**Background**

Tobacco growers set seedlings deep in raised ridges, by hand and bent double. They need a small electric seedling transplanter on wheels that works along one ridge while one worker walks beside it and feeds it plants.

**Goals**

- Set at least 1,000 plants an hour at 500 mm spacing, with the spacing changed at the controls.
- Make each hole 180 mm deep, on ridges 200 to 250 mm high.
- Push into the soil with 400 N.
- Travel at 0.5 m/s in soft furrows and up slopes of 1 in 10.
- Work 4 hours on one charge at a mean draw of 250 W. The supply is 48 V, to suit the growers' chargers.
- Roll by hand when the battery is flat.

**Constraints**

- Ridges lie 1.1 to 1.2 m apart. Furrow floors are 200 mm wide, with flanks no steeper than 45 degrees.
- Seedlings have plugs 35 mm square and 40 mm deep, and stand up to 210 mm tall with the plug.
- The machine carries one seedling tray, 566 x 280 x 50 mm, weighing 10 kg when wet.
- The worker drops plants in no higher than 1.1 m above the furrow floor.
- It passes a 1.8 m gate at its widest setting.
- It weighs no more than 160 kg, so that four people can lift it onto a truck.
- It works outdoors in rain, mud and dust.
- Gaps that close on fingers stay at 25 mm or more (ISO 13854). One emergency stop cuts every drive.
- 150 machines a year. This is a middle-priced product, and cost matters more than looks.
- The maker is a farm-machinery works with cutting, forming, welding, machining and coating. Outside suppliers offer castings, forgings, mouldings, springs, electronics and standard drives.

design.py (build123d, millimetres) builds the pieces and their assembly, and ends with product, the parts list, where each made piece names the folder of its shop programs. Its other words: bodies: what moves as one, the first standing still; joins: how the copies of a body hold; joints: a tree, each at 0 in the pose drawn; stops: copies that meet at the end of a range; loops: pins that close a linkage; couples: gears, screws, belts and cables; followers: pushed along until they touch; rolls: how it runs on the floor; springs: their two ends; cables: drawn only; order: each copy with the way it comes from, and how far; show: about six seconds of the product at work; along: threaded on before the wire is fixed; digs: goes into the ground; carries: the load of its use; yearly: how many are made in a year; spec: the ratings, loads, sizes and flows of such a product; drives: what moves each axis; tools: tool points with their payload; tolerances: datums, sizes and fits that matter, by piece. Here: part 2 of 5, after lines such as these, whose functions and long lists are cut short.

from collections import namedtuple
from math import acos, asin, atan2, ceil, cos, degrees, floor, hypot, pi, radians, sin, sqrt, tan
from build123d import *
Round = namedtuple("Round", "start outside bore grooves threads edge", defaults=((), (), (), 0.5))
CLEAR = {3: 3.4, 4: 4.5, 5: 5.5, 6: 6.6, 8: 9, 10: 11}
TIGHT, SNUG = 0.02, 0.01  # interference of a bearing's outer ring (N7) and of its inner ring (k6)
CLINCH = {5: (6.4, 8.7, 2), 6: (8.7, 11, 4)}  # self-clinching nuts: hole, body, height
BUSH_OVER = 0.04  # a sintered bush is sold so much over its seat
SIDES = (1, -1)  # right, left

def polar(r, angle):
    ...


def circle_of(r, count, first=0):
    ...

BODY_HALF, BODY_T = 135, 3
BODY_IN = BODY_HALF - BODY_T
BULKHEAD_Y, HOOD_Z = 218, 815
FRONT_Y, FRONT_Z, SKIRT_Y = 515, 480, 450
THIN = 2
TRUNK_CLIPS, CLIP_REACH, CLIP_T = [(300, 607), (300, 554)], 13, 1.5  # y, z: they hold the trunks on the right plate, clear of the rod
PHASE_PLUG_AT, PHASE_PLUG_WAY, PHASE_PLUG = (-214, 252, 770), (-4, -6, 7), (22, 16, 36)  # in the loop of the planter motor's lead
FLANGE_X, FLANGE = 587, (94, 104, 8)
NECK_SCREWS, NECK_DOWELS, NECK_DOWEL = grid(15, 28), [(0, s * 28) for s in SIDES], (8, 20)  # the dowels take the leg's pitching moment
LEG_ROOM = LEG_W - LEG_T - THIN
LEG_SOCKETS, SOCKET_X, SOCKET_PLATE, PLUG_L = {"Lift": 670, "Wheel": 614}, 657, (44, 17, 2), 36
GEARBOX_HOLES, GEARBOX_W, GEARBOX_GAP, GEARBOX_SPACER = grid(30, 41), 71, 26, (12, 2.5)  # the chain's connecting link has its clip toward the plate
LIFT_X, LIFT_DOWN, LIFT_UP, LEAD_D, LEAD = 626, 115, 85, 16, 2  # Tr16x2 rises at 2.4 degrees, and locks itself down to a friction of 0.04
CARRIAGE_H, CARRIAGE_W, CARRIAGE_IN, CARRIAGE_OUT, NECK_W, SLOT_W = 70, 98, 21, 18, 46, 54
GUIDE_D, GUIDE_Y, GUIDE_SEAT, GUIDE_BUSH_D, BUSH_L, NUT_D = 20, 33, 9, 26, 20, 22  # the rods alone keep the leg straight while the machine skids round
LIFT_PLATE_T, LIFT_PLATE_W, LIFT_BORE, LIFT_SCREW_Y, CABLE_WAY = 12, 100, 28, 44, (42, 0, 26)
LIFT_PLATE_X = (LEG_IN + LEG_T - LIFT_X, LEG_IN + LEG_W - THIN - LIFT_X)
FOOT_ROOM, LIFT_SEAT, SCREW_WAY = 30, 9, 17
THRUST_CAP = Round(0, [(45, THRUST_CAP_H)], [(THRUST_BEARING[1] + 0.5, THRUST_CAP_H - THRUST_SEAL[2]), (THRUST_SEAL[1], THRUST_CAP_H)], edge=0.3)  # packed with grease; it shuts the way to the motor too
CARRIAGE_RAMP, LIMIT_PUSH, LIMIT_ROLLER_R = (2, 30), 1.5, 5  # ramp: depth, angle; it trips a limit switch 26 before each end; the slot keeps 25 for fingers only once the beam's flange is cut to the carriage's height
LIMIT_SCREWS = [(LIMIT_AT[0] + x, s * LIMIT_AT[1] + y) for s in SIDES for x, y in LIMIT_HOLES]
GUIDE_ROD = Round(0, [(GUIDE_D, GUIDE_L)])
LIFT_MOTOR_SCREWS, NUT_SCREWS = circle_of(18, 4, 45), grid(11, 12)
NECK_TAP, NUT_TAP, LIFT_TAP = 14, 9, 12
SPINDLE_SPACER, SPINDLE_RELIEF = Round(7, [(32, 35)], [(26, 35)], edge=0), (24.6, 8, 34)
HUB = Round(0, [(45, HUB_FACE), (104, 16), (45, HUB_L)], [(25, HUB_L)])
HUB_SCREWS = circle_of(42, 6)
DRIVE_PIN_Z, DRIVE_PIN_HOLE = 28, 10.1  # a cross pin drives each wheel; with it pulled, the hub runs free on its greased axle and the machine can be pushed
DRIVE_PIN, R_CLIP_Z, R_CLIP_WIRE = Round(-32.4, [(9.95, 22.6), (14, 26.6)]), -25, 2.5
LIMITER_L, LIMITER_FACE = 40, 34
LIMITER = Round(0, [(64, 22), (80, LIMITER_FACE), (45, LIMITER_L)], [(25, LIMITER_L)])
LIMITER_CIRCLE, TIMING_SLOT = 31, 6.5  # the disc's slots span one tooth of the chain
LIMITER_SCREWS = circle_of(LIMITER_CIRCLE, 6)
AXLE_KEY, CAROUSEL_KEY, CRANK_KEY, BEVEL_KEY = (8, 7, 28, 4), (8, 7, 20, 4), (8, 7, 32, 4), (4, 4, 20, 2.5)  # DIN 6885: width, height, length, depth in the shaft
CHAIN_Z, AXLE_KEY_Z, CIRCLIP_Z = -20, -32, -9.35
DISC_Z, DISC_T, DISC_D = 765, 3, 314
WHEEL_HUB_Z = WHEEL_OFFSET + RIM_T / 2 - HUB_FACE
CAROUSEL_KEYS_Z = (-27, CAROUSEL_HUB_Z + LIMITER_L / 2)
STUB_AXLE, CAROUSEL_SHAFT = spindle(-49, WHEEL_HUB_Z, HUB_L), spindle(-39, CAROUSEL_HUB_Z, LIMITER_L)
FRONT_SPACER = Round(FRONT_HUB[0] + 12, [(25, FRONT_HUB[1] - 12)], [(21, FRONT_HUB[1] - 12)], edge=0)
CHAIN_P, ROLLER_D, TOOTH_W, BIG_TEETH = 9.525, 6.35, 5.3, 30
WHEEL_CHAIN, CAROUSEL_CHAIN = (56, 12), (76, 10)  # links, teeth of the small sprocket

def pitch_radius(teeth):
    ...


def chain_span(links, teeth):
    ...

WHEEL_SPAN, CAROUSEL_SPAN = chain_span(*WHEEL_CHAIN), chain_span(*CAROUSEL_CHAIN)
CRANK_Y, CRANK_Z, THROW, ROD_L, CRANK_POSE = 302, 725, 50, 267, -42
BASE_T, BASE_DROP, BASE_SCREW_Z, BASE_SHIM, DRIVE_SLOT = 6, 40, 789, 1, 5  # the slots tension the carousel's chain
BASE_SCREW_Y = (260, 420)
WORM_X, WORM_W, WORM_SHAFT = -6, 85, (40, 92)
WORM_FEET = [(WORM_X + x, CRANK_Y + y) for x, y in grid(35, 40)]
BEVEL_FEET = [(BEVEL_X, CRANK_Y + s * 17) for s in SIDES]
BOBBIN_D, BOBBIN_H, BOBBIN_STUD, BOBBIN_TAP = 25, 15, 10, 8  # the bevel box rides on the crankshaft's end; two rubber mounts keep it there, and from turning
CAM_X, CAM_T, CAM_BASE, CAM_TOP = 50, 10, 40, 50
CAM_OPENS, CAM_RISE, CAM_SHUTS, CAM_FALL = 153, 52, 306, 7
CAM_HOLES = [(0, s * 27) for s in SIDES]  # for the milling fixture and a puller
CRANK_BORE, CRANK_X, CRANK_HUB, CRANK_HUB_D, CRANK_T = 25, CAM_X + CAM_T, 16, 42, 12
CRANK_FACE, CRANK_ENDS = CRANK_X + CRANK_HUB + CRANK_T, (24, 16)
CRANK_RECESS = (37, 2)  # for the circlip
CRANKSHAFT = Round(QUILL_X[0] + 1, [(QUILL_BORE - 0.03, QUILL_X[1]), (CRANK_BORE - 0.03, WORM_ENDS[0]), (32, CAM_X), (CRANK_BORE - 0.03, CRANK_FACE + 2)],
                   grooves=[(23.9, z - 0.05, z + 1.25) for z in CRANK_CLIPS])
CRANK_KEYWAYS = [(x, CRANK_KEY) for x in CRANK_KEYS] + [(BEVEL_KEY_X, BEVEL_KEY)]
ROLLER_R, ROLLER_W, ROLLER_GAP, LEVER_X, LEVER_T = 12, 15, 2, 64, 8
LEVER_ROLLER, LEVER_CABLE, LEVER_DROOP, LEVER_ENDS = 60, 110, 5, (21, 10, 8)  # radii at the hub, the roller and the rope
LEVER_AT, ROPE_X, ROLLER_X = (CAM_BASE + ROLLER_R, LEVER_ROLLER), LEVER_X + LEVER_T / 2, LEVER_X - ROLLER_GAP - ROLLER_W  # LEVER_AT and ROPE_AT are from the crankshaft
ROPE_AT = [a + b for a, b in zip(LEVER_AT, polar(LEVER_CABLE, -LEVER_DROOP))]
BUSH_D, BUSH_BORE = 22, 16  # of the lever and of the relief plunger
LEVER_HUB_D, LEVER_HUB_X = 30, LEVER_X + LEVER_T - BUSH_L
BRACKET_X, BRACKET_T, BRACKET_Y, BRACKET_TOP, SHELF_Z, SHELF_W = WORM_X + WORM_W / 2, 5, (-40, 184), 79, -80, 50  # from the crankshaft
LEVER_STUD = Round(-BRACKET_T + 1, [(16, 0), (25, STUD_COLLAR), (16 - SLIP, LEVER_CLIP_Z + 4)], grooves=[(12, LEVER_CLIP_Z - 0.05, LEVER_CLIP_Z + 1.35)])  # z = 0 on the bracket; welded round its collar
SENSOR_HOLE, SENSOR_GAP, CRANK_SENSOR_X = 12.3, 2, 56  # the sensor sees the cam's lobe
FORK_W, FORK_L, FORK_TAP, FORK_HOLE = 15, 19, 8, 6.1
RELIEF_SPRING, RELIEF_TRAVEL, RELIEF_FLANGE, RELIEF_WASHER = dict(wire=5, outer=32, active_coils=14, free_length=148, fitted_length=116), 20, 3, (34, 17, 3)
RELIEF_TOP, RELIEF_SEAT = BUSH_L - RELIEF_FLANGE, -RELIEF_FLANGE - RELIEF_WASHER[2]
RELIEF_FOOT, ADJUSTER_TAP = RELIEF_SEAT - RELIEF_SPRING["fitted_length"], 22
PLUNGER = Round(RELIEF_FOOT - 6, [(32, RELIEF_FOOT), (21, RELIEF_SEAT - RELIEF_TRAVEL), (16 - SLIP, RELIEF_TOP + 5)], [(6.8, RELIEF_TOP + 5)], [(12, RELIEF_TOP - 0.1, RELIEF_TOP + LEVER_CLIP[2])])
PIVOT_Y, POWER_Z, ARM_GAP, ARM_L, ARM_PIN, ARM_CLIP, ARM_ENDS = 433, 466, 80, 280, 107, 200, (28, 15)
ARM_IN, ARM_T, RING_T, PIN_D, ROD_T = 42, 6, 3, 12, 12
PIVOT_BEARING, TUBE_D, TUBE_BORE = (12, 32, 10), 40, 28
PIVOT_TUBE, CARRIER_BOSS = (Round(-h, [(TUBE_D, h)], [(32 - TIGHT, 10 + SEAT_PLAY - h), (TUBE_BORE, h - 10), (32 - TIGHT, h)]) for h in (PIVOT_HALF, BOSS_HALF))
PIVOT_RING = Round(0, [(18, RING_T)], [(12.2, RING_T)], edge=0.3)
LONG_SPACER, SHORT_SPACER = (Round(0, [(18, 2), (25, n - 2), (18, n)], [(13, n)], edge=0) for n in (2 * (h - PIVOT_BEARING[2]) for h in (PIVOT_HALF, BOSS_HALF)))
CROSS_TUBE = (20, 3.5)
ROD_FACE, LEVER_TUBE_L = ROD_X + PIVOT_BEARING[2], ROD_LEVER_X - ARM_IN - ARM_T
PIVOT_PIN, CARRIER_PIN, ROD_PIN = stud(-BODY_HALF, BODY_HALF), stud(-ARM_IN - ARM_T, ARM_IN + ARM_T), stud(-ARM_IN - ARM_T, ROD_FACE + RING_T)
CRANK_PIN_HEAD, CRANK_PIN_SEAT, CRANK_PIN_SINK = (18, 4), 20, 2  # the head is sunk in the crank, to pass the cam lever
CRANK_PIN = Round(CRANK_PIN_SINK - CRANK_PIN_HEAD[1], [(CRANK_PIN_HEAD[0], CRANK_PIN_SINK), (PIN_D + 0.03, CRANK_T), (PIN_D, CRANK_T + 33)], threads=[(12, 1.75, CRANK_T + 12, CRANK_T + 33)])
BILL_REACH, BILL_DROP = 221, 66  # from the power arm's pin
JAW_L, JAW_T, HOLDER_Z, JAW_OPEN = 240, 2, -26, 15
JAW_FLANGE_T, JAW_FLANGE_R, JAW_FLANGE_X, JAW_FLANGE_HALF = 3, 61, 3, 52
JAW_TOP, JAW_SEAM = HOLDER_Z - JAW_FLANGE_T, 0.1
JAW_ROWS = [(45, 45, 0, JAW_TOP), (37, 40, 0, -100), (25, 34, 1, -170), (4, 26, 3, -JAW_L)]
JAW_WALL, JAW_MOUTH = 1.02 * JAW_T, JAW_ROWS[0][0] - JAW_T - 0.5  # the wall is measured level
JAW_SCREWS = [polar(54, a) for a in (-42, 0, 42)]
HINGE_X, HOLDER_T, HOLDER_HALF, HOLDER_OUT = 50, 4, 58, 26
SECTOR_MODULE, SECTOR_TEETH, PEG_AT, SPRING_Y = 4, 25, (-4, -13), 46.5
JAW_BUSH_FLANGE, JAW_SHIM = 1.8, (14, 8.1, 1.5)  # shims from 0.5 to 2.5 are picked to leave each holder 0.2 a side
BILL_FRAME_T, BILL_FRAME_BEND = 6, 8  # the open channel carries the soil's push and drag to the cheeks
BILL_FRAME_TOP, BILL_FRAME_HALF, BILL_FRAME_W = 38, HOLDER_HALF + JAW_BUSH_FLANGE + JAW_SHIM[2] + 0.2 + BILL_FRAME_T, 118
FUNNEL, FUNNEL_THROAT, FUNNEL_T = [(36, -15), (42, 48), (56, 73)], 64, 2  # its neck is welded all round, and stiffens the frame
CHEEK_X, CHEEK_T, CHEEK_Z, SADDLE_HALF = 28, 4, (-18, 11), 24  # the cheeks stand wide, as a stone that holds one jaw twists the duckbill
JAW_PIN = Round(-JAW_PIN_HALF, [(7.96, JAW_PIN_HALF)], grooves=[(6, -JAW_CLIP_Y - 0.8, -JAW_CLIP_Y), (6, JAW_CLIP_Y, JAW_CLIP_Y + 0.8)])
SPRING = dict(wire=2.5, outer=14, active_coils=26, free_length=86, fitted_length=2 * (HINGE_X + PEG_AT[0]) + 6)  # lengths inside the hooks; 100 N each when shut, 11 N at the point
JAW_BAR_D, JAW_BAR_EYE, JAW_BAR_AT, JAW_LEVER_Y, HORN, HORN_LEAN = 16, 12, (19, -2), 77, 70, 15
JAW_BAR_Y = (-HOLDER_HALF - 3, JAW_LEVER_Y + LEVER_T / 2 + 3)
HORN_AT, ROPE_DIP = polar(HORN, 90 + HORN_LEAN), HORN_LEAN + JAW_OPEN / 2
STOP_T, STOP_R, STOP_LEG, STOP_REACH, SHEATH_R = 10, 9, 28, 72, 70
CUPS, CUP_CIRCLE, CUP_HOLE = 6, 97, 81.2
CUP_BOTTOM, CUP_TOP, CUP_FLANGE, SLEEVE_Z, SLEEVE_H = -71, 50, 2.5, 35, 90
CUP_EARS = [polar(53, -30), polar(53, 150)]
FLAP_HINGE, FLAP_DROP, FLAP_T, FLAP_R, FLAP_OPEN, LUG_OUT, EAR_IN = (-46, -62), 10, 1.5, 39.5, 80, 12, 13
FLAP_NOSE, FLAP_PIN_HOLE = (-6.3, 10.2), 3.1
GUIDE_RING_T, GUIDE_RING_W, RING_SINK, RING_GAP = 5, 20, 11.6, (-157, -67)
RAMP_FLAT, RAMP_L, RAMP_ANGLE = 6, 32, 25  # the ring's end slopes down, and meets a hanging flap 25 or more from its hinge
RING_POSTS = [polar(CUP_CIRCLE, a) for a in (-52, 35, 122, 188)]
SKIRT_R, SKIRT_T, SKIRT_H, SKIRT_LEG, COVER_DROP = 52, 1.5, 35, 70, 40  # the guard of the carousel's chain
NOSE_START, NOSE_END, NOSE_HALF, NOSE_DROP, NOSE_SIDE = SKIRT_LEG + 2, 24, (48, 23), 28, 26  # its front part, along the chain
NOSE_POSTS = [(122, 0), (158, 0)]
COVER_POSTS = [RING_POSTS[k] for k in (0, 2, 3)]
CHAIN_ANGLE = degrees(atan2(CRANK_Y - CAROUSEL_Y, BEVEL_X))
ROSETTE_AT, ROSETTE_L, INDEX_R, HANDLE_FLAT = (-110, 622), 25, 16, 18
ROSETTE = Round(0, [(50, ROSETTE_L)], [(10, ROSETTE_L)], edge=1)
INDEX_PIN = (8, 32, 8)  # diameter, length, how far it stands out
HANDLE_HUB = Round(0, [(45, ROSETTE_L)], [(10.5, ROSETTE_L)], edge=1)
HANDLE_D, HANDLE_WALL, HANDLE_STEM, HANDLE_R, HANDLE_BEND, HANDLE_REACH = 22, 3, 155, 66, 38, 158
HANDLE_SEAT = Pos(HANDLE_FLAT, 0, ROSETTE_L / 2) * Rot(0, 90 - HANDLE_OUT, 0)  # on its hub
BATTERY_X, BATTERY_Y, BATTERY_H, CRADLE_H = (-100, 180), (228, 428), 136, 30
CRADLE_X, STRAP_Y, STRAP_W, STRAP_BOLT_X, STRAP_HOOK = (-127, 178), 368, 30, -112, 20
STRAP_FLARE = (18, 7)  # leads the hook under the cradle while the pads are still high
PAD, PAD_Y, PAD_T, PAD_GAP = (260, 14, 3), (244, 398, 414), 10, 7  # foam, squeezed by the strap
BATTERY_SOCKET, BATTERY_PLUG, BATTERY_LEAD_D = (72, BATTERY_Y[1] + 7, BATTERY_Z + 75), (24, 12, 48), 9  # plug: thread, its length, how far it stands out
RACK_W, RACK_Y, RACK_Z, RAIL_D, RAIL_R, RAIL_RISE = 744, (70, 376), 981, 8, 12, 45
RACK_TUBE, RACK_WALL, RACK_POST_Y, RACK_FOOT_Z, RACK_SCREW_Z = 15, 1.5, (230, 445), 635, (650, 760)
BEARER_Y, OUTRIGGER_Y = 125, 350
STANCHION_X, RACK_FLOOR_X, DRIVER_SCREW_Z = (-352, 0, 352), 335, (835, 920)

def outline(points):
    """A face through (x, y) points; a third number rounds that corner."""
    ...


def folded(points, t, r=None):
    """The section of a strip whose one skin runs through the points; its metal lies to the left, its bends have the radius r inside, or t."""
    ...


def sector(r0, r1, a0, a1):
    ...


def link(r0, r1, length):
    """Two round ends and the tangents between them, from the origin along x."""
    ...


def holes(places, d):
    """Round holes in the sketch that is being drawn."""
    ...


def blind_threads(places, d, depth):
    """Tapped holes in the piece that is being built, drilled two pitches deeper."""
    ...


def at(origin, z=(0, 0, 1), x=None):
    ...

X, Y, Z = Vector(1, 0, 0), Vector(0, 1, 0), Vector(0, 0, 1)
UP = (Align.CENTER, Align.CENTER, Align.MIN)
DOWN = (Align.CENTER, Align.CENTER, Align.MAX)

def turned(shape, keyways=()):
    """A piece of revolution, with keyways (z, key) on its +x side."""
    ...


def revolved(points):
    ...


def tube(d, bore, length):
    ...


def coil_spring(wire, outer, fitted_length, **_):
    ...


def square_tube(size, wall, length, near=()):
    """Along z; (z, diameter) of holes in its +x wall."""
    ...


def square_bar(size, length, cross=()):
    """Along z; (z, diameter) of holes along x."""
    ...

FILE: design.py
def keyway(bore, key):
    """How far a hub's keyway reaches from the axis."""
    return bore / 2 + key[1] - key[3] + 0.3


def make_hub():
    with BuildPart() as hub:
        add(turned(HUB))
        with Locations(*HUB_SCREWS):
            Hole(4)
        with Locations(at((0, 0, DRIVE_PIN_Z), X)):
            Hole(DRIVE_PIN_HOLE / 2)
    return hub.part


def make_stub_axle():
    with BuildPart() as axle:
        add(turned(STUB_AXLE, [(AXLE_KEY_Z, AXLE_KEY)]))
        with Locations(at((0, 0, WHEEL_HUB_Z + DRIVE_PIN_Z), X)):
            Hole(DRIVE_PIN_HOLE / 2)
    return axle.part


def make_carousel_shaft():
    return turned(CAROUSEL_SHAFT, [(z, CAROUSEL_KEY) for z in CAROUSEL_KEYS_Z])


def make_spindle_spacer():
    return turned(SPINDLE_SPACER)


def make_front_spacer():
    return turned(FRONT_SPACER)


def make_gearbox_spacer():
    return tube(GEARBOX_SPACER[0], GEARBOX_SPACER[0] - 2 * GEARBOX_SPACER[1], GEARBOX_GAP)


NECK_X = FLANGE_X + FLANGE[2] - LIFT_X


def make_carriage():
    deep, angle = CARRIAGE_RAMP
    with BuildPart() as carriage:
        with BuildSketch():
            with Locations((CARRIAGE_OUT, 0)):
                Rectangle(CARRIAGE_IN + CARRIAGE_OUT, CARRIAGE_W, align=(Align.MAX, Align.CENTER))
                Rectangle(CARRIAGE_OUT - NECK_X, NECK_W, align=(Align.MAX, Align.CENTER))
            holes([(0, s * GUIDE_Y) for s in SIDES], GUIDE_BUSH_D)
            holes([(0, 0)], NUT_D)
        extrude(amount=CARRIAGE_H / 2, both=True)
        with BuildSketch(Plane.XZ):
            for s in SIDES:
                add(outline([(CARRIAGE_OUT, s * CARRIAGE_H / 2), (CARRIAGE_OUT - deep, s * CARRIAGE_H / 2), (CARRIAGE_OUT, s * (CARRIAGE_H / 2 - deep / tan(radians(angle))))][::s]))
        extrude(amount=CARRIAGE_W / 2, both=True, mode=Mode.SUBTRACT)
        with Locations(*[at((NECK_X, y, z), -X) for y, z in NECK_DOWELS]):
            Hole(NECK_DOWEL[0] / 2, NECK_DOWEL[1] - FLANGE[2] + 1)
        blind_threads([at((NECK_X, y, z), -X) for y, z in NECK_SCREWS], 6, NECK_TAP)
        blind_threads([at((x, y, -CARRIAGE_H / 2), -Z) for x, y in NUT_SCREWS], 4, NUT_TAP)
    return carriage.part


def make_lift_plate():
    with BuildPart() as plate:
        with BuildSketch():
            with Locations((sum(LIFT_PLATE_X) / 2, 0)):
                Rectangle(LEG_ROOM, LIFT_PLATE_W)
            holes([(0, 0)], SCREW_WAY)
            holes(LIMIT_SCREWS, 4)
            holes([CABLE_WAY[:2]], CABLE_WAY[2])
            holes(LIFT_MOTOR_SCREWS, CLEAR[4])
        extrude(amount=-LIFT_PLATE_T)
        with Locations(*[(0, s * GUIDE_Y) for s in SIDES]):
            Hole(GUIDE_D / 2, GUIDE_SEAT)
        with Locations(at((0, 0, -LIFT_PLATE_T), -Z)):
            Hole((LIFT_BORE - TIGHT) / 2, LIFT_SEAT)  # for the motor's pilot, or the top bearing
        blind_threads([at((x, s * LIFT_SCREW_Y, -LIFT_PLATE_T / 2), way) for x, way in zip(LIFT_PLATE_X, (-X, X)) for s in SIDES], 6, LIFT_TAP)
    return plate.part


def make_thrust_cap():
    with BuildPart() as cap:
        add(turned(THRUST_CAP))
        with Locations(*LIFT_MOTOR_SCREWS):
            Hole(CLEAR[4] / 2)
    return cap.part


def make_guide_rod():
    return turned(GUIDE_ROD)


# ---- Planter drive
def make_planter_base():
    left, right = -BODY_IN, BODY_IN - BASE_SHIM
    with BuildPart() as base:
        with BuildSketch(Plane.XZ.offset(-BULKHEAD_Y - 1)):
            add(folded([(right, HOOD_Z - BASE_DROP), (right, HOOD_Z), (left, HOOD_Z), (left, HOOD_Z - BASE_DROP)], BASE_T))
        extrude(amount=BULKHEAD_Y + 3 - FRONT_Y)
        with BuildSketch(Plane.XY.offset(HOOD_Z)):
            with Locations(*WORM_FEET, *BEVEL_FEET):
                SlotCenterToCenter(DRIVE_SLOT, CLEAR[6], 90)
            with Locations((STRAP_BOLT_X, STRAP_Y)):
                Circle(3)
        extrude(amount=-BASE_T, mode=Mode.SUBTRACT)
        with BuildSketch(Plane.YZ):
            with Locations(*[(y, BASE_SCREW_Z) for y in BASE_SCREW_Y]):
                Circle(3)
        extrude(amount=BODY_IN, both=True, mode=Mode.SUBTRACT)
    return base.part


def make_crankshaft():
    return turned(CRANKSHAFT, CRANK_KEYWAYS)


def make_crank():
    with BuildPart() as crank:
        with BuildSketch(Plane.XY.offset(CRANK_HUB)):
            add(link(*CRANK_ENDS, THROW))
        extrude(amount=CRANK_T)
        Cylinder(CRANK_HUB_D / 2, CRANK_HUB, align=UP)
        with BuildSketch():
            Circle(CRANK_BORE / 2)
            Rectangle(keyway(CRANK_BORE, CRANK_KEY), CRANK_KEY[0], align=(Align.MIN, Align.CENTER))
            with Locations((THROW, 0)):
                Circle(PIN_D / 2)
        extrude(amount=CRANK_HUB + CRANK_T, mode=Mode.SUBTRACT)
        with Locations((0, 0, CRANK_HUB + CRANK_T)):
            Cylinder(CRANK_RECESS[0] / 2, CRANK_RECESS[1], align=DOWN, mode=Mode.SUBTRACT)
        with Locations((THROW, 0, CRANK_HUB)):
            Cylinder(CRANK_PIN_SEAT / 2, CRANK_PIN_SINK, align=UP, mode=Mode.SUBTRACT)
    return crank.part


def make_crank_pin():
    return turned(CRANK_PIN)


def make_cam():
    a, b = CAM_OPENS - 90, CAM_SHUTS - 90  # the roller lies a quarter turn past the crank's top
    with BuildPart() as cam:
        with BuildSketch() as face:
            with BuildLine():
                low = CenterArc((0, 0), CAM_BASE, b, 360 - b + a)
                high = CenterArc((0, 0), CAM_TOP, a + CAM_RISE, b - a - CAM_RISE - CAM_FALL)
                ThreePointArc(low @ 1, polar((CAM_BASE + CAM_TOP) / 2, a + CAM_RISE / 2), high @ 0)
                Line(high @ 1, low @ 0)
            make_face()
            for corner, r in ((high @ 0, 25), (high @ 1, 4), (low @ 0, 8), (low @ 1, 2 * ROLLER_R)):
                fillet(face.vertices().sort_by_distance(corner)[0], r)
            Circle(CRANK_BORE / 2, mode=Mode.SUBTRACT)
            holes(CAM_HOLES, CLEAR[8])
            Rectangle(keyway(CRANK_BORE, CRANK_KEY), CRANK_KEY[0], align=(Align.MIN, Align.CENTER), mode=Mode.SUBTRACT)
        extrude(amount=CAM_T)
    return cam.part


def make_lever_bracket():
    (rear, front), knee = BRACKET_Y, SHELF_Z + 4 * BRACKET_T
    with BuildPart() as bracket:
        with BuildSketch(Plane.XZ.offset(-rear)):
            add(folded([(0, knee), (0, SHELF_Z), (SHELF_W, SHELF_Z)], BRACKET_T))
        extrude(amount=rear - front)
        with BuildSketch(Plane.YZ):
            add(outline([(rear, knee), (front, knee), (front, knee + 20, 10), (LEVER_AT[0] + 18, BRACKET_TOP, 15), (LEVER_AT[0] - 18, BRACKET_TOP, 15), (rear, 50, 10)]))
            holes([(0, 0)], WORM_SHAFT[0] + 16)
            holes(GEARBOX_HOLES, CLEAR[6])
            holes([LEVER_AT], LEVER_STUD.outside[0][0] + 0.1)
        extrude(amount=BRACKET_T)
        for x, y, d in ((ROPE_X, ROPE_AT[0], BUSH_D), (CRANK_SENSOR_X, 0, SENSOR_HOLE)):
            with Locations((x - BRACKET_X, y, SHELF_Z + BRACKET_T)):
                Hole(d / 2, BRACKET_T)
    return bracket.part


def make_cam_lever():
    hub, roller, rope = LEVER_ENDS
    with BuildPart() as lever:
        with BuildSketch() as face:
            add(link(hub, roller, LEVER_ROLLER), rotation=-90)
            add(link(hub, rope, LEVER_CABLE), rotation=-LEVER_DROOP)
            fillet(face.vertices().sort_by_distance((hub, -hub, 0))[0], 12)
            holes([(0, 0)], LEVER_HUB_D + 0.2)
            holes([(0, -LEVER_ROLLER)], 8)
            holes([polar(LEVER_CABLE, -LEVER_DROOP)], FORK_HOLE)
        extrude(amount=LEVER_T)
    return lever.part


def make_lever_hub():
    return tube(LEVER_HUB_D, BUSH_D, BUSH_L)


def make_lever_stud():
    return turned(LEVER_STUD)


def make_relief_plunger():
    with BuildPart() as plunger:
        add(turned(PLUNGER))
        with Locations(at((0, 0, PLUNGER.start), -Z)):
            Hole(4, ADJUSTER_TAP)
    return plunger.part


def make_relief_spring():
    return coil_spring(**RELIEF_SPRING)


def make_rod():
    with BuildPart() as rod:
        with BuildSketch() as face:
            with Locations((0, 0), (ROD_L, 0)):
                Circle(22)
            Rectangle(ROD_L, 20, align=(Align.MIN, Align.CENTER))
            fillet([v for v in face.vertices() if abs(abs(v.Y) - 10) < 0.01], 20)
        extrude(amount=ROD_T)
        with Locations(at((0, 0, 0), -Z), at((ROD_L, 0, 0), -Z)):
            CounterBoreHole(TUBE_BORE / 2, (PIVOT_BEARING[1] - TIGHT) / 2, PIVOT_BEARING[2])
    return rod.part


def make_arm_bar():
    with BuildPart() as bar:
        with BuildSketch():
            add(link(*ARM_ENDS, ARM_L))
            holes([(0, 0)], TUBE_D + 0.3)
            holes([(ARM_PIN, 0), (ARM_L, 0)], PIN_D + 0.3)
            holes([(ARM_CLIP, 0)], CLEAR[5])
        extrude(amount=ARM_T)
    return bar.part


def make_rod_lever():  # brings the power arm's pin out to the rod
    with BuildPart() as lever:
        with BuildSketch():
            add(link(*ARM_ENDS, ARM_PIN))
            holes([(0, 0)], TUBE_D + 0.3)
            holes([(ARM_PIN, 0)], PIN_D + 0.3)
        extrude(amount=ARM_T)
    return lever.part


def make_pivot_tube():
    return turned(PIVOT_TUBE)


def make_carrier_boss():
    return turned(CARRIER_BOSS)


def cross_tube(length):
    return tube(CROSS_TUBE[0], CROSS_TUBE[0] - 2 * CROSS_TUBE[1], length)


def make_cross_tube():
    return cross_tube(2 * ARM_IN)


def make_lever_tube():
    return cross_tube(LEVER_TUBE_L)


def make_long_spacer():
    return turned(LONG_SPACER)


def make_short_spacer():
    return turned(SHORT_SPACER)


def make_pivot_ring():
    return turned(PIVOT_RING)


def make_pivot_pin():
    return turned(PIVOT_PIN)


def make_carrier_pin():
    return turned(CARRIER_PIN)


def make_rod_pin():
    return turned(ROD_PIN)


# ---- Duckbill
def funnel_radius(z):
    (r0, z0), (r1, z1) = FUNNEL[:2]
    return r0 + (r1 - r0) * (z - z0) / (z1 - z0)


def make_bill_frame():
    half, top, low = BILL_FRAME_HALF, BILL_FRAME_TOP, CHEEK_Z[0] - 3
    with BuildPart() as frame:
        with BuildSketch(Plane.YZ):
            add(folded([(half, low), (half, top), (-half, top), (-half, low)], BILL_FRAME_T, BILL_FRAME_BEND))
        extrude(amount=BILL_FRAME_W / 2, both=True)
        with Locations((0, 0, top)):
            Hole(funnel_radius(top) + 0.05, BILL_FRAME_T)
        with Locations(*[at((s * HINGE_X, 0, 0), Y) for s in SIDES]):
            Hole(4)
    return frame.part


def make_cable_stop():
    seat = BILL_FRAME_HALF - JAW_LEVER_Y
    with BuildPart() as stop:
        with BuildSketch():
            add(outline([(seat, -STOP_LEG), (2, -STOP_LEG, 3), (STOP_R, -STOP_LEG / 2, 10), (STOP_R, STOP_R, 6), (seat, STOP_R, 6)]))
            holes([(0, 0)], 8)
        extrude(amount=-STOP_T)
    return stop.part


def make_cheek():
    low = BILL_DROP - ARM_GAP
    with BuildPart() as cheek:
        with BuildSketch(Plane.YZ):
            add(outline([(BILL_FRAME_HALF, CHEEK_Z[0]), (BILL_REACH, low - 17), (BILL_REACH + SADDLE_HALF, low - 10), (BILL_REACH + SADDLE_HALF, BILL_DROP), (BILL_REACH - SADDLE_HALF, BILL_DROP),
                         (BILL_REACH - SADDLE_HALF, CHEEK_Z[1], 20), (BILL_FRAME_HALF, CHEEK_Z[1])]))
            holes([(BILL_REACH, low), (BILL_REACH, BILL_DROP)], TUBE_D + 0.2)
        extrude(amount=CHEEK_T / 2, both=True)
    return cheek.part


def funnel_section():
    return folded([(FUNNEL_THROAT / 2, FUNNEL[0][1]), *FUNNEL], FUNNEL_T)


def make_funnel():
    with BuildPart() as funnel:
        with BuildSketch(Plane.XZ):
            add(funnel_section())
        revolve(axis=Axis.Z)
    return funnel.part


def sector_lug(first, ear):
    """A holder's lug about its hinge, with three involute teeth toward -x, the lowest at the angle first above the hinge."""
    r, step = SECTOR_MODULE * SECTOR_TEETH / 2, 360 / SECTOR_TEETH
    base, root, tip, foot = r * cos(radians(20)), r - 1.25 * SECTOR_MODULE, r + SECTOR_MODULE, HOLDER_Z + 2 * HOLDER_T
    involute = lambda radius: degrees(tan(a := acos(base / radius)) - a)
    half = lambda radius: step / 4 - degrees(0.15 / r) + involute(r) - involute(max(radius, base))
    with BuildSketch() as lug:
        with BuildLine():
            last = (-root + 1, foot)
            for centre in (180 - first - k * step for k in range(3)):
                low, high = ([polar(q, centre + s * half(q)) for q in (root, base, r + 0.5, tip)] for s in SIDES)
                Polyline(last, low[0], low[1])
                ThreePointArc(*low[1:])
                Line(low[3], high[3])
                ThreePointArc(*high[:0:-1])
                Line(high[1], last := high[0])
            Polyline(last, (-30, 26), (0, 14))
            if ear:
                rim = CenterArc(JAW_BAR_AT, JAW_BAR_EYE, 78, -105)
                Line((0, 14), rim @ 0)
            else:
                rim = CenterArc((0, 0), 14, 90, -60)
            Polyline(rim @ 1, (HOLDER_OUT, foot + 4), (HOLDER_OUT, foot), (-root + 1, foot))
        make_face()
        if ear:
            holes([JAW_BAR_AT], JAW_BAR_D + 0.2)
        holes([(0, 0)], 10)
        holes([PEG_AT], 5)
    return lug.sketch


def make_jaw_holder(ears=False):
    half, foot, inner = HOLDER_HALF, HOLDER_Z + 2 * HOLDER_T, 1.25 * SECTOR_MODULE + 1 - HINGE_X
    with BuildPart() as holder:
        with BuildSketch(Plane.YZ.offset(inner)):
            add(folded([(-half, foot + 0.5), (-half, HOLDER_Z), (half, HOLDER_Z), (half, foot + 0.5)], HOLDER_T))
        extrude(amount=HOLDER_OUT - inner)
        for y, first in ((half, 0), (HOLDER_T - half, -180 / SECTOR_TEETH)):  # half a tooth apart, so that two holders mesh
            with BuildSketch(Plane.XZ.offset(-y)):
                add(sector_lug(first, ears))
            extrude(amount=HOLDER_T)
        with BuildSketch(Plane.XY.offset(HOLDER_Z)):
            with Locations((-HINGE_X, 0)):
                Circle(JAW_MOUTH)
                with Locations(*JAW_SCREWS):
                    Circle(2.5)
        extrude(amount=HOLDER_T, mode=Mode.SUBTRACT)
    return holder.part


def make_left_jaw_holder():
    return make_jaw_holder(ears=True)


def make_jaw_bar():
    return tube(JAW_BAR_D, 0, JAW_BAR_Y[1] - JAW_BAR_Y[0])


def make_jaw_lever():
    reach = Vector(HORN_AT) - Vector(JAW_BAR_AT)
    with BuildPart() as lever:
        with BuildSketch(Plane.XZ):
            with Locations(JAW_BAR_AT):
                add(link(JAW_BAR_EYE, LEVER_ENDS[2], reach.length), rotation=degrees(atan2(reach.Y, reach.X)))
            holes([JAW_BAR_AT], JAW_BAR_D + 0.2)
            holes([HORN_AT], FORK_HOLE)
        extrude(amount=LEVER_T / 2, both=True)
    return lever.part


def jaw_body(inset=0):
    """The solid inside the skin of a jaw, or so far under it."""
    with BuildPart() as cone:
        for across, ahead, past, z in JAW_ROWS:
            with BuildSketch(Plane.XY.offset(z)):
                with BuildLine():
                    half = EllipticalCenterArc((-past, 0), across - inset, ahead - inset, start_angle=-90, arc_size=180)
                    Polyline(half @ 1, (-3 * JAW_T, ahead - inset), (-3 * JAW_T, inset - ahead), half @ 0)
                make_face()
        loft()
    return cone.part


def make_jaw():
    with BuildPart() as jaw:
        add(jaw_body())
        add(jaw_body(JAW_WALL), mode=Mode.SUBTRACT)
        split(bisect_by=Plane.YZ.offset(JAW_SEAM))
    return jaw.part


def make_jaw_flange():  # jaw and flange come off their holder as one wear part
    with BuildPart() as flange:
        with BuildSketch():
            Circle(JAW_FLANGE_R)
            with Locations((JAW_FLANGE_X, 0)):
                Rectangle(JAW_FLANGE_R, 2 * JAW_FLANGE_HALF, align=(Align.MIN, Align.CENTER), mode=Mode.INTERSECT)
            holes([(0, 0)], 2 * JAW_MOUTH)
            holes(JAW_SCREWS, CLEAR[5])
        extrude(amount=JAW_FLANGE_T)
    return flange.part


def make_jaw_pin():
    return turned(JAW_PIN)


def make_jaw_spring():
    return coil_spring(**SPRING)


# ---- Carousel
def make_disc():
    with BuildPart() as disc:
        with BuildSketch():
            Circle(DISC_D / 2)
            holes([(0, 0)], LIMITER.outside[-1][0] + 0.3)
            with PolarLocations(LIMITER_CIRCLE, len(LIMITER_SCREWS)):
                SlotCenterToCenter(TIMING_SLOT, CLEAR[6], 90, mode=Mode.SUBTRACT)
            with PolarLocations(CUP_CIRCLE, CUPS, 30):
                Circle(CUP_HOLE / 2, mode=Mode.SUBTRACT)
                with Locations((0, FLAP_HINGE[0] + 4)):
                    RectangleRounded(2 * LUG_OUT + 2, 20, 2, mode=Mode.SUBTRACT)  # passes the hinge lugs and clocks the cup
                holes(CUP_EARS, CLEAR[4])
        extrude(amount=-DISC_T)
    return disc.part


CUP_WALL = [(36.7, CUP_BOTTOM), (39, CUP_BOTTOM), (40.3, 0), (41, 0), (41, CUP_FLANGE), (40.5, CUP_TOP), (38.9, CUP_TOP)]
LUG_TOP = CUP_BOTTOM + 40

def make_cup(pin_hole=True):
    y, z = FLAP_HINGE
    with BuildPart() as lugs:
        with BuildSketch(Plane.YZ):
            add(outline([(-36, CUP_BOTTOM + 1), (-36, LUG_TOP), (y - 6.5, z - 5, 4.5)]))
        extrude(amount=LUG_OUT, both=True)
        with BuildSketch(Plane.XY.offset(CUP_BOTTOM)):
            for s in SIDES:
                add(outline([(s * (LUG_OUT - 3), -36), (s * LUG_OUT, -36), (s * (LUG_OUT - 0.3), y - 8), (s * (LUG_OUT - 2.7), y - 8)]))
        extrude(amount=LUG_TOP - CUP_BOTTOM, mode=Mode.INTERSECT)
        Cylinder(38.4, -2 * CUP_BOTTOM, mode=Mode.SUBTRACT)
    with BuildPart() as cup:
        with BuildSketch():
            Circle(46)
            with Locations((0, 0)):
                SlotCenterPoint((0, 0), CUP_EARS[0], 13)
            holes([(0, 0)], 80)
            holes(CUP_EARS, CLEAR[4])
        extrude(amount=CUP_FLANGE)
        add(revolved(CUP_WALL))
        add(lugs.part)
        if pin_hole:
            with Locations(at((0, y, z), X)):
                Hole(FLAP_PIN_HOLE / 2, LUG_OUT + 1)
    return cup.part


CUP_SLEEVE_WALL = [(40.62, 0), (42.5, 0), (44, SLEEVE_H - 9, 12), (48, SLEEVE_H - 1.5), (48, SLEEVE_H), (46.2, SLEEVE_H), (42.2, SLEEVE_H - 8, 12),
                   (40.6, 24), (39.6, CUP_TOP - SLEEVE_Z + 1.5), (39.6, CUP_TOP - SLEEVE_Z), (40.46, CUP_TOP - SLEEVE_Z)]


def make_cup_sleeve():
    return revolved(CUP_SLEEVE_WALL)


def make_flap():
    """About its hinge, which lies along x."""
    under, ear = -FLAP_DROP - FLAP_T, EAR_IN + FLAP_T
    with BuildPart() as flap:
        with BuildSketch(Plane.XZ):
            add(folded([(-ear, under + 3.5), (-ear, under), (ear, under), (ear, under + 3.5)], FLAP_T))
        extrude(amount=6, both=True)
        with BuildSketch(Plane.XY.offset(under)):
            with Locations((0, -FLAP_HINGE[0])):
                Circle(FLAP_R)
            Rectangle(2 * (EAR_IN - FLAP_T), 12, align=(Align.CENTER, Align.MIN))
        extrude(amount=FLAP_T)
        for x in (EAR_IN, -ear):
            with BuildSketch(Plane.YZ.offset(x)):
                add(outline([(-6, under + 3), (6, under + 3), (6, 0), (3, 5), FLAP_NOSE, (-9.5, 7), (-6, 0)]))  # the nose meets the cup when the flap is open
                holes([(0, 0)], 3.3)
            extrude(amount=FLAP_T)
    return flap.part


def make_guide_ring(screw_holes=True):
    end = RING_GAP[0] + 360
    run, fall = polar(RAMP_L, -RAMP_ANGLE)
    with BuildPart() as ring:
        with BuildSketch() as face:
            add(sector(CUP_CIRCLE - GUIDE_RING_W / 2, CUP_CIRCLE + GUIDE_RING_W / 2, RING_GAP[1], end))
            fillet(face.vertices().sort_by_distance((*polar(CUP_CIRCLE, RING_GAP[1]), 0))[:2], 3)
        extrude(amount=-GUIDE_RING_T)
        with BuildSketch(Plane(polar(CUP_CIRCLE, end), polar(1, end + 90), polar(1, end))):
            add(folded([(RAMP_FLAT + run, fall), (RAMP_FLAT, 0), (0, 0)], GUIDE_RING_T))
        extrude(amount=GUIDE_RING_W / 2, both=True)
        if screw_holes:
            with Locations(*RING_POSTS):
                CounterSinkHole(CLEAR[5] / 2, RING_SINK / 2, counter_sink_angle=90)
    return ring.part


def make_chain_skirt():  # open toward +x
    with BuildPart() as skirt:
        with BuildSketch():
            for r, mode in ((SKIRT_R + SKIRT_T, Mode.ADD), (SKIRT_R, Mode.SUBTRACT)):
                add(outline([(SKIRT_LEG, r), (-r, r, r), (-r, -r, r), (SKIRT_LEG, -r)]), mode=mode)
        extrude(amount=-SKIRT_H)
    return skirt.part


def make_chain_cover():
    r = SKIRT_R + SKIRT_T
    with BuildPart() as cover:
        with BuildSketch():
            Circle(r)
            Rectangle(SKIRT_LEG, 2 * r, CHAIN_ANGLE, align=(Align.MIN, Align.CENTER))
            for x, y in COVER_POSTS:
                SlotCenterPoint((x / 2, y / 2), (x, y), 16)
            holes(COVER_POSTS, CLEAR[5])
        extrude(amount=-THIN)
    return cover.part


def make_chain_nose():  # a tray round the rest of the chain and its driving sprocket, along x from the carousel's axis
    end = CAROUSEL_SPAN + NOSE_END
    corners = [Vector(NOSE_START, -NOSE_HALF[0]), Vector(end - 7, -NOSE_HALF[1]), Vector(end, 6 - NOSE_HALF[1])]
    corners += [Vector(p.X, -p.Y) for p in corners[::-1]]
    inward = lambda a, b: Z.cross(b - a).normalized()
    walls = [(corners[k], corners[k + 1]) for k in (0, 2, 4)]
    with BuildPart() as nose:
        with BuildSketch():
            add(outline([tuple(p + inward(a, b) * THIN)[:2] for a, b in walls for p in (a, b)]))
            holes(NOSE_POSTS, CLEAR[5])
            holes([Vector(*RING_POSTS[2]).rotate(Axis.Z, -CHAIN_ANGLE)], 12)  # passes the cover's front standoff
        extrude(amount=-THIN)
        for a, b in walls:
            with BuildSketch(Plane(a, -inward(a, b), a - b)):
                add(folded([(0, NOSE_SIDE), (0, 0), (-THIN - 0.5, 0)], THIN))
            extrude(amount=-(b - a).length)
    return nose.part


# ---- Handles
INDEX_HOLES, INDEX_HOLE = circle_of(INDEX_R, 8), (INDEX_PIN[0] + 0.2, INDEX_PIN[2] + 1)


def make_rosette():
    with BuildPart() as rosette:
        add(turned(ROSETTE))
        with Locations(*[(x, y, ROSETTE_L) for x, y in INDEX_HOLES]):
            Hole(INDEX_HOLE[0] / 2, INDEX_HOLE[1])  # for the handle's pin
            with Locations((0, 0, -INDEX_HOLE[1])):
                Cone(0, INDEX_HOLE[0] / 2, 0.3 * INDEX_HOLE[0], align=DOWN, mode=Mode.SUBTRACT)
    return rosette.part


def make_handle_hub():
    with BuildPart() as hub:
        add(turned(HANDLE_HUB))
        split(bisect_by=Plane(HANDLE_SEAT), keep=Keep.BOTTOM)
        with Locations((-INDEX_R, 0)):
            Hole(INDEX_PIN[0] / 2)
    return hub.part


def make_handle():
    with BuildPart() as handle:
        with BuildLine(Plane.XZ):
            Line((0, 0), (0, HANDLE_STEM))
            bend = CenterArc((HANDLE_R, HANDLE_STEM), HANDLE_R, 180, -HANDLE_BEND)
            PolarLine(bend @ 1, HANDLE_REACH, 90 - HANDLE_BEND)
        with BuildSketch():
            Circle(HANDLE_D / 2)
            Circle(HANDLE_D / 2 - HANDLE_WALL, mode=Mode.SUBTRACT)
        sweep()
    return handle.part


# ---- Battery cradle and rack
def make_cradle():
    rear, front = BATTERY_Y[0] - THIN - 0.25, BATTERY_Y[1] + THIN + 0.25
    with BuildPart() as cradle:
        with BuildSketch(Plane.YZ.offset(CRADLE_X[0])):
            add(folded([(rear, CRADLE_H), (rear, 0), (front, 0), (front, CRADLE_H)], THIN))
        extrude(amount=CRADLE_X[1] - CRADLE_X[0])
        with BuildSketch():
            with Locations(*WORM_FEET, *BEVEL_FEET):
                SlotCenterToCenter(DRIVE_SLOT, CLEAR[6], 90)
            with Locations((STRAP_BOLT_X, STRAP_Y)):
                Circle(CLEAR[6] / 2)
        extrude(amount=THIN, mode=Mode.SUBTRACT)
    return cradle.part


def make_battery_pad():
    with BuildPart() as pad:
        with BuildSketch():
            RectangleRounded(*PAD)
        extrude(amount=PAD_T)
    return pad.part


def make_strap():  # it hooks under the cradle's free end
    left, right, top = BATTERY_X[0] - 0.5, BATTERY_X[1] + 0.5, PAD_GAP + BATTERY_H
    with BuildPart() as strap:
        with BuildSketch(Plane.XZ):
            add(folded([(CRADLE_X[0], 0), (left, 0), (left, top), (right, top), (right, -THIN), (right - STRAP_HOOK, -THIN),
                        (right - STRAP_HOOK - STRAP_FLARE[0], -THIN - STRAP_FLARE[1])], THIN))
        extrude(amount=STRAP_W / 2, both=True)
        with Locations((STRAP_BOLT_X, 0)):
            Hole(CLEAR[6] / 2, 2 * THIN)
    return strap.part


RAIL_HALF = ((RACK_W - RAIL_D) / 2, (RACK_Y[1] - RACK_Y[0] - RAIL_D) / 2)
RAIL_SEAM = (150, 0.5)  # where the ends are butt welded, and half their gap


def make_rail():
    x, y = RAIL_HALF
    with BuildPart() as rail:
        with BuildLine():
            path = FilletPolyline((sum(RAIL_SEAM), y), (x, y), (x, -y), (-x, -y), (-x, y), (RAIL_SEAM[0] - RAIL_SEAM[1], y), radius=RAIL_R)
        with BuildSketch(Plane((sum(RAIL_SEAM), y, 0), z_dir=X)):
            Circle(RAIL_D / 2)
        sweep(path=path)
    return rail.part


def make_stanchion():
    return tube(RAIL_D, 0, RAIL_RISE - RAIL_D)


RACK_POST_L, RACK_TIE_L, OUTRIGGER_L = RACK_Z - RACK_TUBE - RACK_FOOT_Z, RACK_POST_Y[1] - BEARER_Y, RACK_W / 2 - BODY_HALF - RACK_TUBE
BEARER_PILOTS = [(RACK_W / 2 + s * RACK_FLOOR_X, 3.3) for s in SIDES]
OUTRIGGER_PILOTS = [(RACK_FLOOR_X - BODY_HALF - RACK_TUBE, 3.3)]
RACK_POST_HOLES = [(z - RACK_FOOT_Z, CLEAR[6]) for z in RACK_SCREW_Z]
DRIVER_POST_HOLES = RACK_POST_HOLES + [(z - RACK_FOOT_Z, CLEAR[5]) for z in DRIVER_SCREW_Z]


def make_bearer():
    return square_tube(RACK_TUBE, RACK_WALL, RACK_W, BEARER_PILOTS)


def make_outrigger():
    return square_tube(RACK_TUBE, RACK_WALL, OUTRIGGER_L, OUTRIGGER_PILOTS)


def make_rack_tie():
    return square_bar(RACK_TUBE, RACK_TIE_L)


def make_rack_post():
    return square_bar(RACK_TUBE, RACK_POST_L, RACK_POST_HOLES)


def make_driver_post():
    return square_bar(RACK_TUBE, RACK_POST_L, DRIVER_POST_HOLES)


RACK_FLOOR_SCREWS = [(s * RACK_FLOOR_X, y) for y in (BEARER_Y, OUTRIGGER_Y) for s in SIDES]


def make_rack_floor():
    with BuildPart() as sheet:
        with BuildSketch():
            with Locations((0, sum(RACK_Y) / 2)):
                RectangleRounded(*(2 * h - RAIL_D - 1 for h in RAIL_HALF), RAIL_R - RAIL_D / 2)
            holes(RACK_FLOOR_SCREWS, CLEAR[4])
        extrude(amount=THIN)
    return sheet.part


# ---- Standard parts
HEX = {4: (7, 2.8), 5: (8, 3.5), 6: (10, 4), 8: (13, 5.3), 10: (16, 6.4), 12: (18, 7.5), 16: (24, 10)}  # across flats, head
SOCKET = {3: (5.5, 2.5), 4: (7, 3), 5: (8.5, 4), 6: (10, 5), 8: (13, 6)}  # head, key
BUTTON = {3: (5.7, 1.65, 2), 4: (7.6, 2.2, 2.5), 5: (9.5, 2.75, 3), 6: (10.5, 3.3, 4), 8: (14, 4.4, 5)}  # head, height, key
LOCK_NUT = {4: (3.2, 5), 5: (4.7, 6.2), 6: (5.2, 7), 12: (10.8, 14.4), 16: (14.8, 19.6)}  # hexagon, over the collar
WASHER = {4: (9, 4.3, 0.8), 6: (12, 6.4, 1.6), 10: (20, 10.5, 2), 16: (30, 17, 3)}


def hexagon(flats, z0, z1, mode=Mode.ADD):
    with BuildSketch(Plane.XY.offset(z0)) as face:
        RegularPolygon(flats / 2, 6, major_radius=False)
    extrude(face.sketch, amount=z1 - z0, mode=mode)


def shank(d, length):
    return [(d / 2, 0), (d / 2, 0.6 - length), (d / 2 - 0.6, -length), (0, -length)]


def hex_bolt(d, length):
    with BuildPart() as bolt:
        add(revolved([(0, 0), *shank(d, length)]))
        hexagon(HEX[d][0], 0, HEX[d][1])
    return bolt.part


def cap_screw(d, length):
    r = SOCKET[d][0] / 2
    with BuildPart() as screw:
        add(revolved([(0, d), (r - 0.1 * d, d), (r, 0.9 * d), (r, 0), *shank(d, length)]))
        hexagon(SOCKET[d][1], 0.45 * d, d, Mode.SUBTRACT)
    return screw.part


def button_screw(d, length):
    head, high, key = BUTTON[d]
    with BuildPart() as screw:
        add(revolved([(0, high), (0.25 * head, high), (0.44 * head, 0.55 * high, 0.3 * head), (head / 2, 0.15 * high), (head / 2, 0), *shank(d, length)]))
        hexagon(key, 0.35 * high, high, Mode.SUBTRACT)
    return screw.part


def sunk_screw(d, length):
    with BuildPart() as screw:
        add(revolved([(0, 0), (1.12 * d, 0), (d / 2, -0.62 * d), *shank(d, length)[1:]]))
        hexagon(BUTTON[d][2], -0.45 * d, 0, Mode.SUBTRACT)
    return screw.part


def tapping_screw():
    with BuildPart() as screw:
        add(revolved([(0, 3.5), (4, 3.5, 1.5), (4, 0), (2.1, 0), (2.1, -6.1), (0.4, -9.5), (0, -9.5)]))
        with Locations(Pos(0, 0, 3.5), Pos(0, 0, 3.5) * Rot(0, 0, 90)):
            Box(4.4, 1, 2, align=DOWN, mode=Mode.SUBTRACT)
    return screw.part


def set_screw(d, length):
    with BuildPart() as screw:
        add(revolved([(0, 0), *shank(d, length)]))
        hexagon(d / 2, -0.4 * length, 0, Mode.SUBTRACT)
    return screw.part


def thin_nut(d, flats, high):
    with BuildPart() as nut:
        hexagon(flats, 0, high)
        Hole(d / 2)
    return nut.part


def lock_nut(d):
    flats, (high, top) = HEX[d][0], LOCK_NUT[d]
    with BuildPart() as nut:
        hexagon(flats, 0, high)
        add(revolved([(0, high), (0.47 * flats, high), (0.4 * flats, top), (0, top)]))
        Hole(d / 2)
    return nut.part


def clinch_nut(d):
    hole, body, high = CLINCH[d]
    return revolved([(d / 2, -0.9), (hole / 2, -0.9), (hole / 2, 0), (body / 2, 0), (body / 2, high), (d / 2, high)])


def clinch_standoff(outside, d, high, tap):
    r = outside / 2
    return revolved([(0, -THIN), (r + SNUG, -THIN), (r + SNUG, 0), (r, 0), (r, high), (d / 2, high), (d / 2, high - tap), (0, high - tap)])


def torque_limiter():
    with BuildPart() as limiter:
        add(turned(LIMITER))
        Box(keyway(25, CAROUSEL_KEY), CAROUSEL_KEY[0], LIMITER_L, align=(Align.MIN, Align.CENTER, Align.MIN), mode=Mode.SUBTRACT)
        with Locations(*[(x, y, LIMITER_FACE) for x, y in LIMITER_SCREWS]):
            Hole(3, 10)
    return limiter.part


def drive_pin():
    with BuildPart() as pin:
        add(turned(DRIVE_PIN))
        with Locations(at((0, 0, R_CLIP_Z), Y)):
            Hole(R_CLIP_WIRE / 2 + 0.1)
    return pin.part


def r_clip():
    """Its straight leg lies along y, through the pin; the other springs round the pin's side."""
    r = DRIVE_PIN.outside[0][0] / 2 + R_CLIP_WIRE / 2
    with BuildPart() as clip:
        with BuildLine():
            path = FilletPolyline((0, -16), (0, 26), (-10, 26), (-10, 14), (-r, 8), (-r, -8), (-10, -14), radius=4)
        with BuildSketch(Plane((0, -16, 0), z_dir=Y)):
            Circle(R_CLIP_WIRE / 2)
        sweep(path=path)
    return clip.part


def bobbin():
    return revolved([(0, -BOBBIN_STUD), (3, -BOBBIN_STUD), (3, 0), (BOBBIN_D / 2, 0), (BOBBIN_D / 2, BOBBIN_H), (3, BOBBIN_H), (3, BOBBIN_H - BOBBIN_TAP), (0, BOBBIN_H - BOBBIN_TAP)])


def thrust_bearing(bore, outside, high):
    """Housing washer with the balls, and shaft washer."""
    return [revolved([(r, z0), (outside / 2, z0), (outside / 2, z1), (r, z1)]) for r, z0, z1 in ((bore / 2 + 0.5, 0, high - 3), (bore / 2, high - 3, high))]


def bearing(bore, outside, width):
    """Inner and outer ring."""
    middle = bore + 0.32 * (outside - bore)
    return tube(middle, bore, width), turned(Round(0, [(outside, width)], [(middle + 0.6, width)], edge=0.3))


def track_roller():
    """Inner ring with its side washers, and the narrower outer ring."""
    return tube(19, 8, ROLLER_W), turned(Round(0.5, [(2 * ROLLER_R, ROLLER_W - 0.5)], [(19.4, ROLLER_W - 0.5)], edge=0.3))


def circlip(bore, outside, t, gap, taper=0):
    """A tapered one has eyes for the pliers."""
    with BuildPart() as clip:
        with BuildSketch():
            with Locations((-taper / 2, 0)):
                Circle((outside - taper) / 2)
            if taper:
                with Locations(*[(bore / 2 + 1.3, s * (gap / 2 + 1.7)) for s in SIDES]):
                    Circle(2)
                    Circle(1, mode=Mode.SUBTRACT)
            Circle(bore / 2, mode=Mode.SUBTRACT)
            Rectangle(outside, gap, align=(Align.MIN, Align.CENTER), mode=Mode.SUBTRACT)
        extrude(amount=t)
    return clip.part


def parallel_key(key, shaft):
    with BuildPart() as piece:
        with BuildSketch(Plane.YZ.offset(shaft / 2 - key[3])):
            SlotOverall(key[2], key[0], rotation=90)
        extrude(amount=key[1])
    return piece.part


def dowel(d, length):
    return turned(Round(0, [(d, length)], edge=d / 10))


HINGE_PIN = Round(-17.3, [(3, 14.7), (5, 15.7)], grooves=[(2.3, -15.4, -14.7)], edge=0.2)
CLINCH_STUD = Round(0, [(4, 12)], edge=0.3)
GLAND_L, GLAND_H = 10, 25


def gland():
    with BuildPart() as piece:
        add(revolved([(0, -GLAND_L), (8, -GLAND_L), (8, 3.5), (7.6, 3.5), (7.6, 5.5), (10.6, 5.5), (10.6, GLAND_H - 4, 3), (7.6, GLAND_H), (0, GLAND_H)]))
        hexagon(19, 0, 3.5)
        Hole(5.2)
    return piece.part


def leg_socket():
    return revolved([(0, -GLAND_L), (8, -GLAND_L), (8, 0), (13, 0), (13, 3), (8.5, 3), (8.5, 12), (0, 12)])


def cord_plug():
    """A knurled coupling ring, and a boot round the cord."""
    with BuildPart() as plug:
        add(revolved([(8.5, 3), (11.5, 3), (11.5, 15), (9, 15), (9, 26), (6, 30), (5, PLUG_L), (0, PLUG_L), (0, 12), (8.5, 12)]))
        with Locations((0, 0, 9)):
            with PolarLocations(12, 10):
                Cylinder(1.5, 12, mode=Mode.SUBTRACT)
    return plug.part


def phase_plug():
    """Both halves of an in-line plug, and their latch."""
    width, thick, length = PHASE_PLUG
    with BuildPart() as plug:
        for less, long in ((0, 0.6 * length), (3, length)):
            with BuildSketch():
                RectangleRounded(width - less, thick - less, 3)
            extrude(amount=long)
        with Locations((0, -thick / 2, length / 2)):
            Box(6, 5, length / 2)
    return plug.part


def flanged_bush():
    return revolved([(4, -HOLDER_T), (5 + BUSH_OVER / 2, -HOLDER_T), (5 + BUSH_OVER / 2, 0), (7, 0), (7, JAW_BUSH_FLANGE), (4, JAW_BUSH_FLANGE)])


def spring_anchor():
    return revolved([(0, -HOLDER_T), (2.5, -HOLDER_T), (2.5, 0), (3, 0), (3, 12.8), (4.5, 12.8), (4.5, 14), (0, 14)])


def cable_adjuster():
    with BuildPart() as adjuster:
        add(revolved([(1.7, -14), (4, -14), (4, 8), (5.5, 8), (5.5, 18), (3.2, 18), (3.2, 10), (1.7, 10)]))
        add(thin_nut(7, 13, 4))
    return adjuster.part


def rope_fork():
    """Its pin lies along z, and the rope leaves along x."""
    with BuildPart() as fork:
        with BuildSketch():
            add(link(7, 5, 12))
            holes([(0, 0)], FORK_HOLE)
        extrude(amount=FORK_W / 2, both=True)
        Box(22, 20, LEVER_T + 0.5, mode=Mode.SUBTRACT)
        with Locations(at((FORK_L, 0, 0), X)):
            Cylinder(4.5, FORK_TAP, align=DOWN)
            Hole(2.5, FORK_TAP)
    return fork.part


def relief_bush():
    r, seat = BUSH_BORE / 2 + BUSH_OVER, (BUSH_D + BUSH_OVER) / 2
    return revolved([(r, -RELIEF_FLANGE), (14, -RELIEF_FLANGE), (14, 0), (seat, 0), (seat, RELIEF_TOP), (r, RELIEF_TOP)])


def cable_clip(d):
    """Its screw stands at the origin; the cable runs along y."""
    with BuildPart() as clip:
        with BuildSketch(Plane.XZ):
            add(outline([(-6, 0), (CLIP_REACH, 0), (CLIP_REACH, CLIP_T), (-6, CLIP_T)]))
            with Locations((CLIP_REACH, d / 2 + CLIP_T)):
                Circle(d / 2 + CLIP_T)
                Circle(d / 2, mode=Mode.SUBTRACT)
        extrude(amount=6, both=True)
        Hole(CLEAR[5] / 2)
    return clip.part


def grommet(hole, bore=0):
    """For a side plate."""
    r, neck, inside = hole / 2, hole / 2 + 0.4, max(hole / 2 - 4, bore / 2 + 0.5)
    return revolved([(bore / 2, 2), (r + 3, 2, 1), (r + 3, 0), (neck, 0), (neck, -BODY_T), (r + 0.9, -BODY_T), (r - 1, -BODY_T - 3), (inside, -BODY_T - 3), (inside, 0), (bore / 2, 0)])


def breather():
    with BuildPart() as plug:
        Cylinder(8, 7, align=DOWN)
        hexagon(19, 0, 6)
    return plug.part


def battery_plug():
    d, thread_l, length = BATTERY_PLUG
    with BuildPart() as plug:
        add(revolved([(BATTERY_LEAD_D / 2, -thread_l), (d / 2, -thread_l), (d / 2, 0), (16, 0), (16, 16), (12, 16), (12, 34), (8, 40), (7, length), (BATTERY_LEAD_D / 2, length)]))
        with Locations((0, 0, 8)):
            with PolarLocations(16.5, 12):
                Cylinder(2, 16, mode=Mode.SUBTRACT)
    return plug.part


def sprocket(teeth, bore, key_w, key_to, hub_d, hub_l, screw):
    """The teeth lie about z = 0, the hub runs toward +z; the set screw stands opposite the keyway."""
    r, seat, flank = pitch_radius(teeth), ROLLER_D / 2 + 0.06, CHAIN_P - ROLLER_D / 2 - 0.06
    rollers = [Vector(*p) for p in circle_of(r, teeth)]
    with BuildPart() as wheel:
        with BuildSketch():
            with BuildLine():
                for a, b, c in zip(rollers, rollers[1:] + rollers[:1], rollers[2:] + rollers[:2]):
                    along = (b - a).normalized()
                    rise = [b - along.rotate(Axis.Z, t) * flank for t in (0, 15, 30)]
                    fall = [a + along.rotate(Axis.Z, -t) * flank for t in (30, 15, 0)]
                    ThreePointArc(*rise)
                    Line(rise[2], fall[0])
                    ThreePointArc(*fall)
                    ThreePointArc(fall[2], b - b.normalized() * seat, b + (c - b).normalized() * seat)
            make_face()
        extrude(amount=TOOTH_W / 2, both=True)
        Cylinder(hub_d / 2, hub_l, align=UP)
        Hole(bore / 2)
        Box(key_to, key_w, 3 * hub_l, align=(Align.MIN, Align.CENTER, Align.CENTER), mode=Mode.SUBTRACT)
        with Locations(at((0, 0, screw[1]), -X)):
            Cylinder(screw[0] / 2, hub_d, align=UP, mode=Mode.SUBTRACT)
    return wheel.part


# teeth, bore, width and reach of the keyway, hub across and long, set screw (thread, distance from the teeth)
Sprocket = namedtuple("Sprocket", "teeth bore key_w key_to hub_d hub_l screw")
SPROCKETS = {"Axle sprocket": Sprocket(BIG_TEETH, 25, 8, keyway(25, AXLE_KEY), 45, 28, (6, 16)), "Motor sprocket": Sprocket(WHEEL_CHAIN[1], 14, 5, 9.3, 26, 15, (4, 10)),
             "Large sprocket": Sprocket(BIG_TEETH, 25, 8, keyway(25, CAROUSEL_KEY), 45, 18, (6, 11)), "Small sprocket": Sprocket(CAROUSEL_CHAIN[1], 12, 4, 7.8, 21, 15, (4, 10))}


def chain(links, teeth):
    """Round a large sprocket at the origin and a small one on +x."""
    span, big, small = chain_span(links, teeth), pitch_radius(BIG_TEETH), pitch_radius(teeth)
    lean = degrees(asin((big - small) / span))
    on_big, straight = BIG_TEETH * (90 + lean) / 360, span * cos(radians(lean)) / CHAIN_P
    leave, pins = Vector(*polar(big, 90 - lean)), []
    for k in range(links // 2 + 1):
        if k <= on_big:
            pins.append(Vector(*polar(big, 180 - 360 * k / BIG_TEETH)))
        elif k <= on_big + straight:
            pins.append(leave + Vector(*polar((k - on_big) * CHAIN_P, -lean)))
        else:
            pins.append(X * span + Vector(*polar(small, 360 * (links / 2 - k) / teeth)))
    pins += [Vector(p.X, -p.Y) for p in pins[-2:0:-1]]
    out = [Z.cross(b - a).normalized() for a, b in zip(pins[-1:] + pins[:-1], pins[1:] + pins[:1])]
    edges = [[q for a, b, m, n in zip(pins, pins[1:] + pins[:1], out, out[1:] + out[:1]) for q in (a + m * 4.1 * s, (a + b) / 2 + (m + n).normalized() * 2.9 * s)] for s in SIDES]
    with BuildPart() as piece:
        with BuildSketch(Plane.XY.offset(2.9), Plane.XY.offset(-5.3)):
            add(outline([(p.X, p.Y) for p in edges[0]]))
            add(outline([(p.X, p.Y) for p in edges[1]]), mode=Mode.SUBTRACT)
        extrude(amount=2.4)
        with Locations(*pins):
            Cylinder(ROLLER_D / 2, 13.5)
    return piece.part


MOTOR_W, SOCKET_D, SOCKET_L = 59, 17, 12
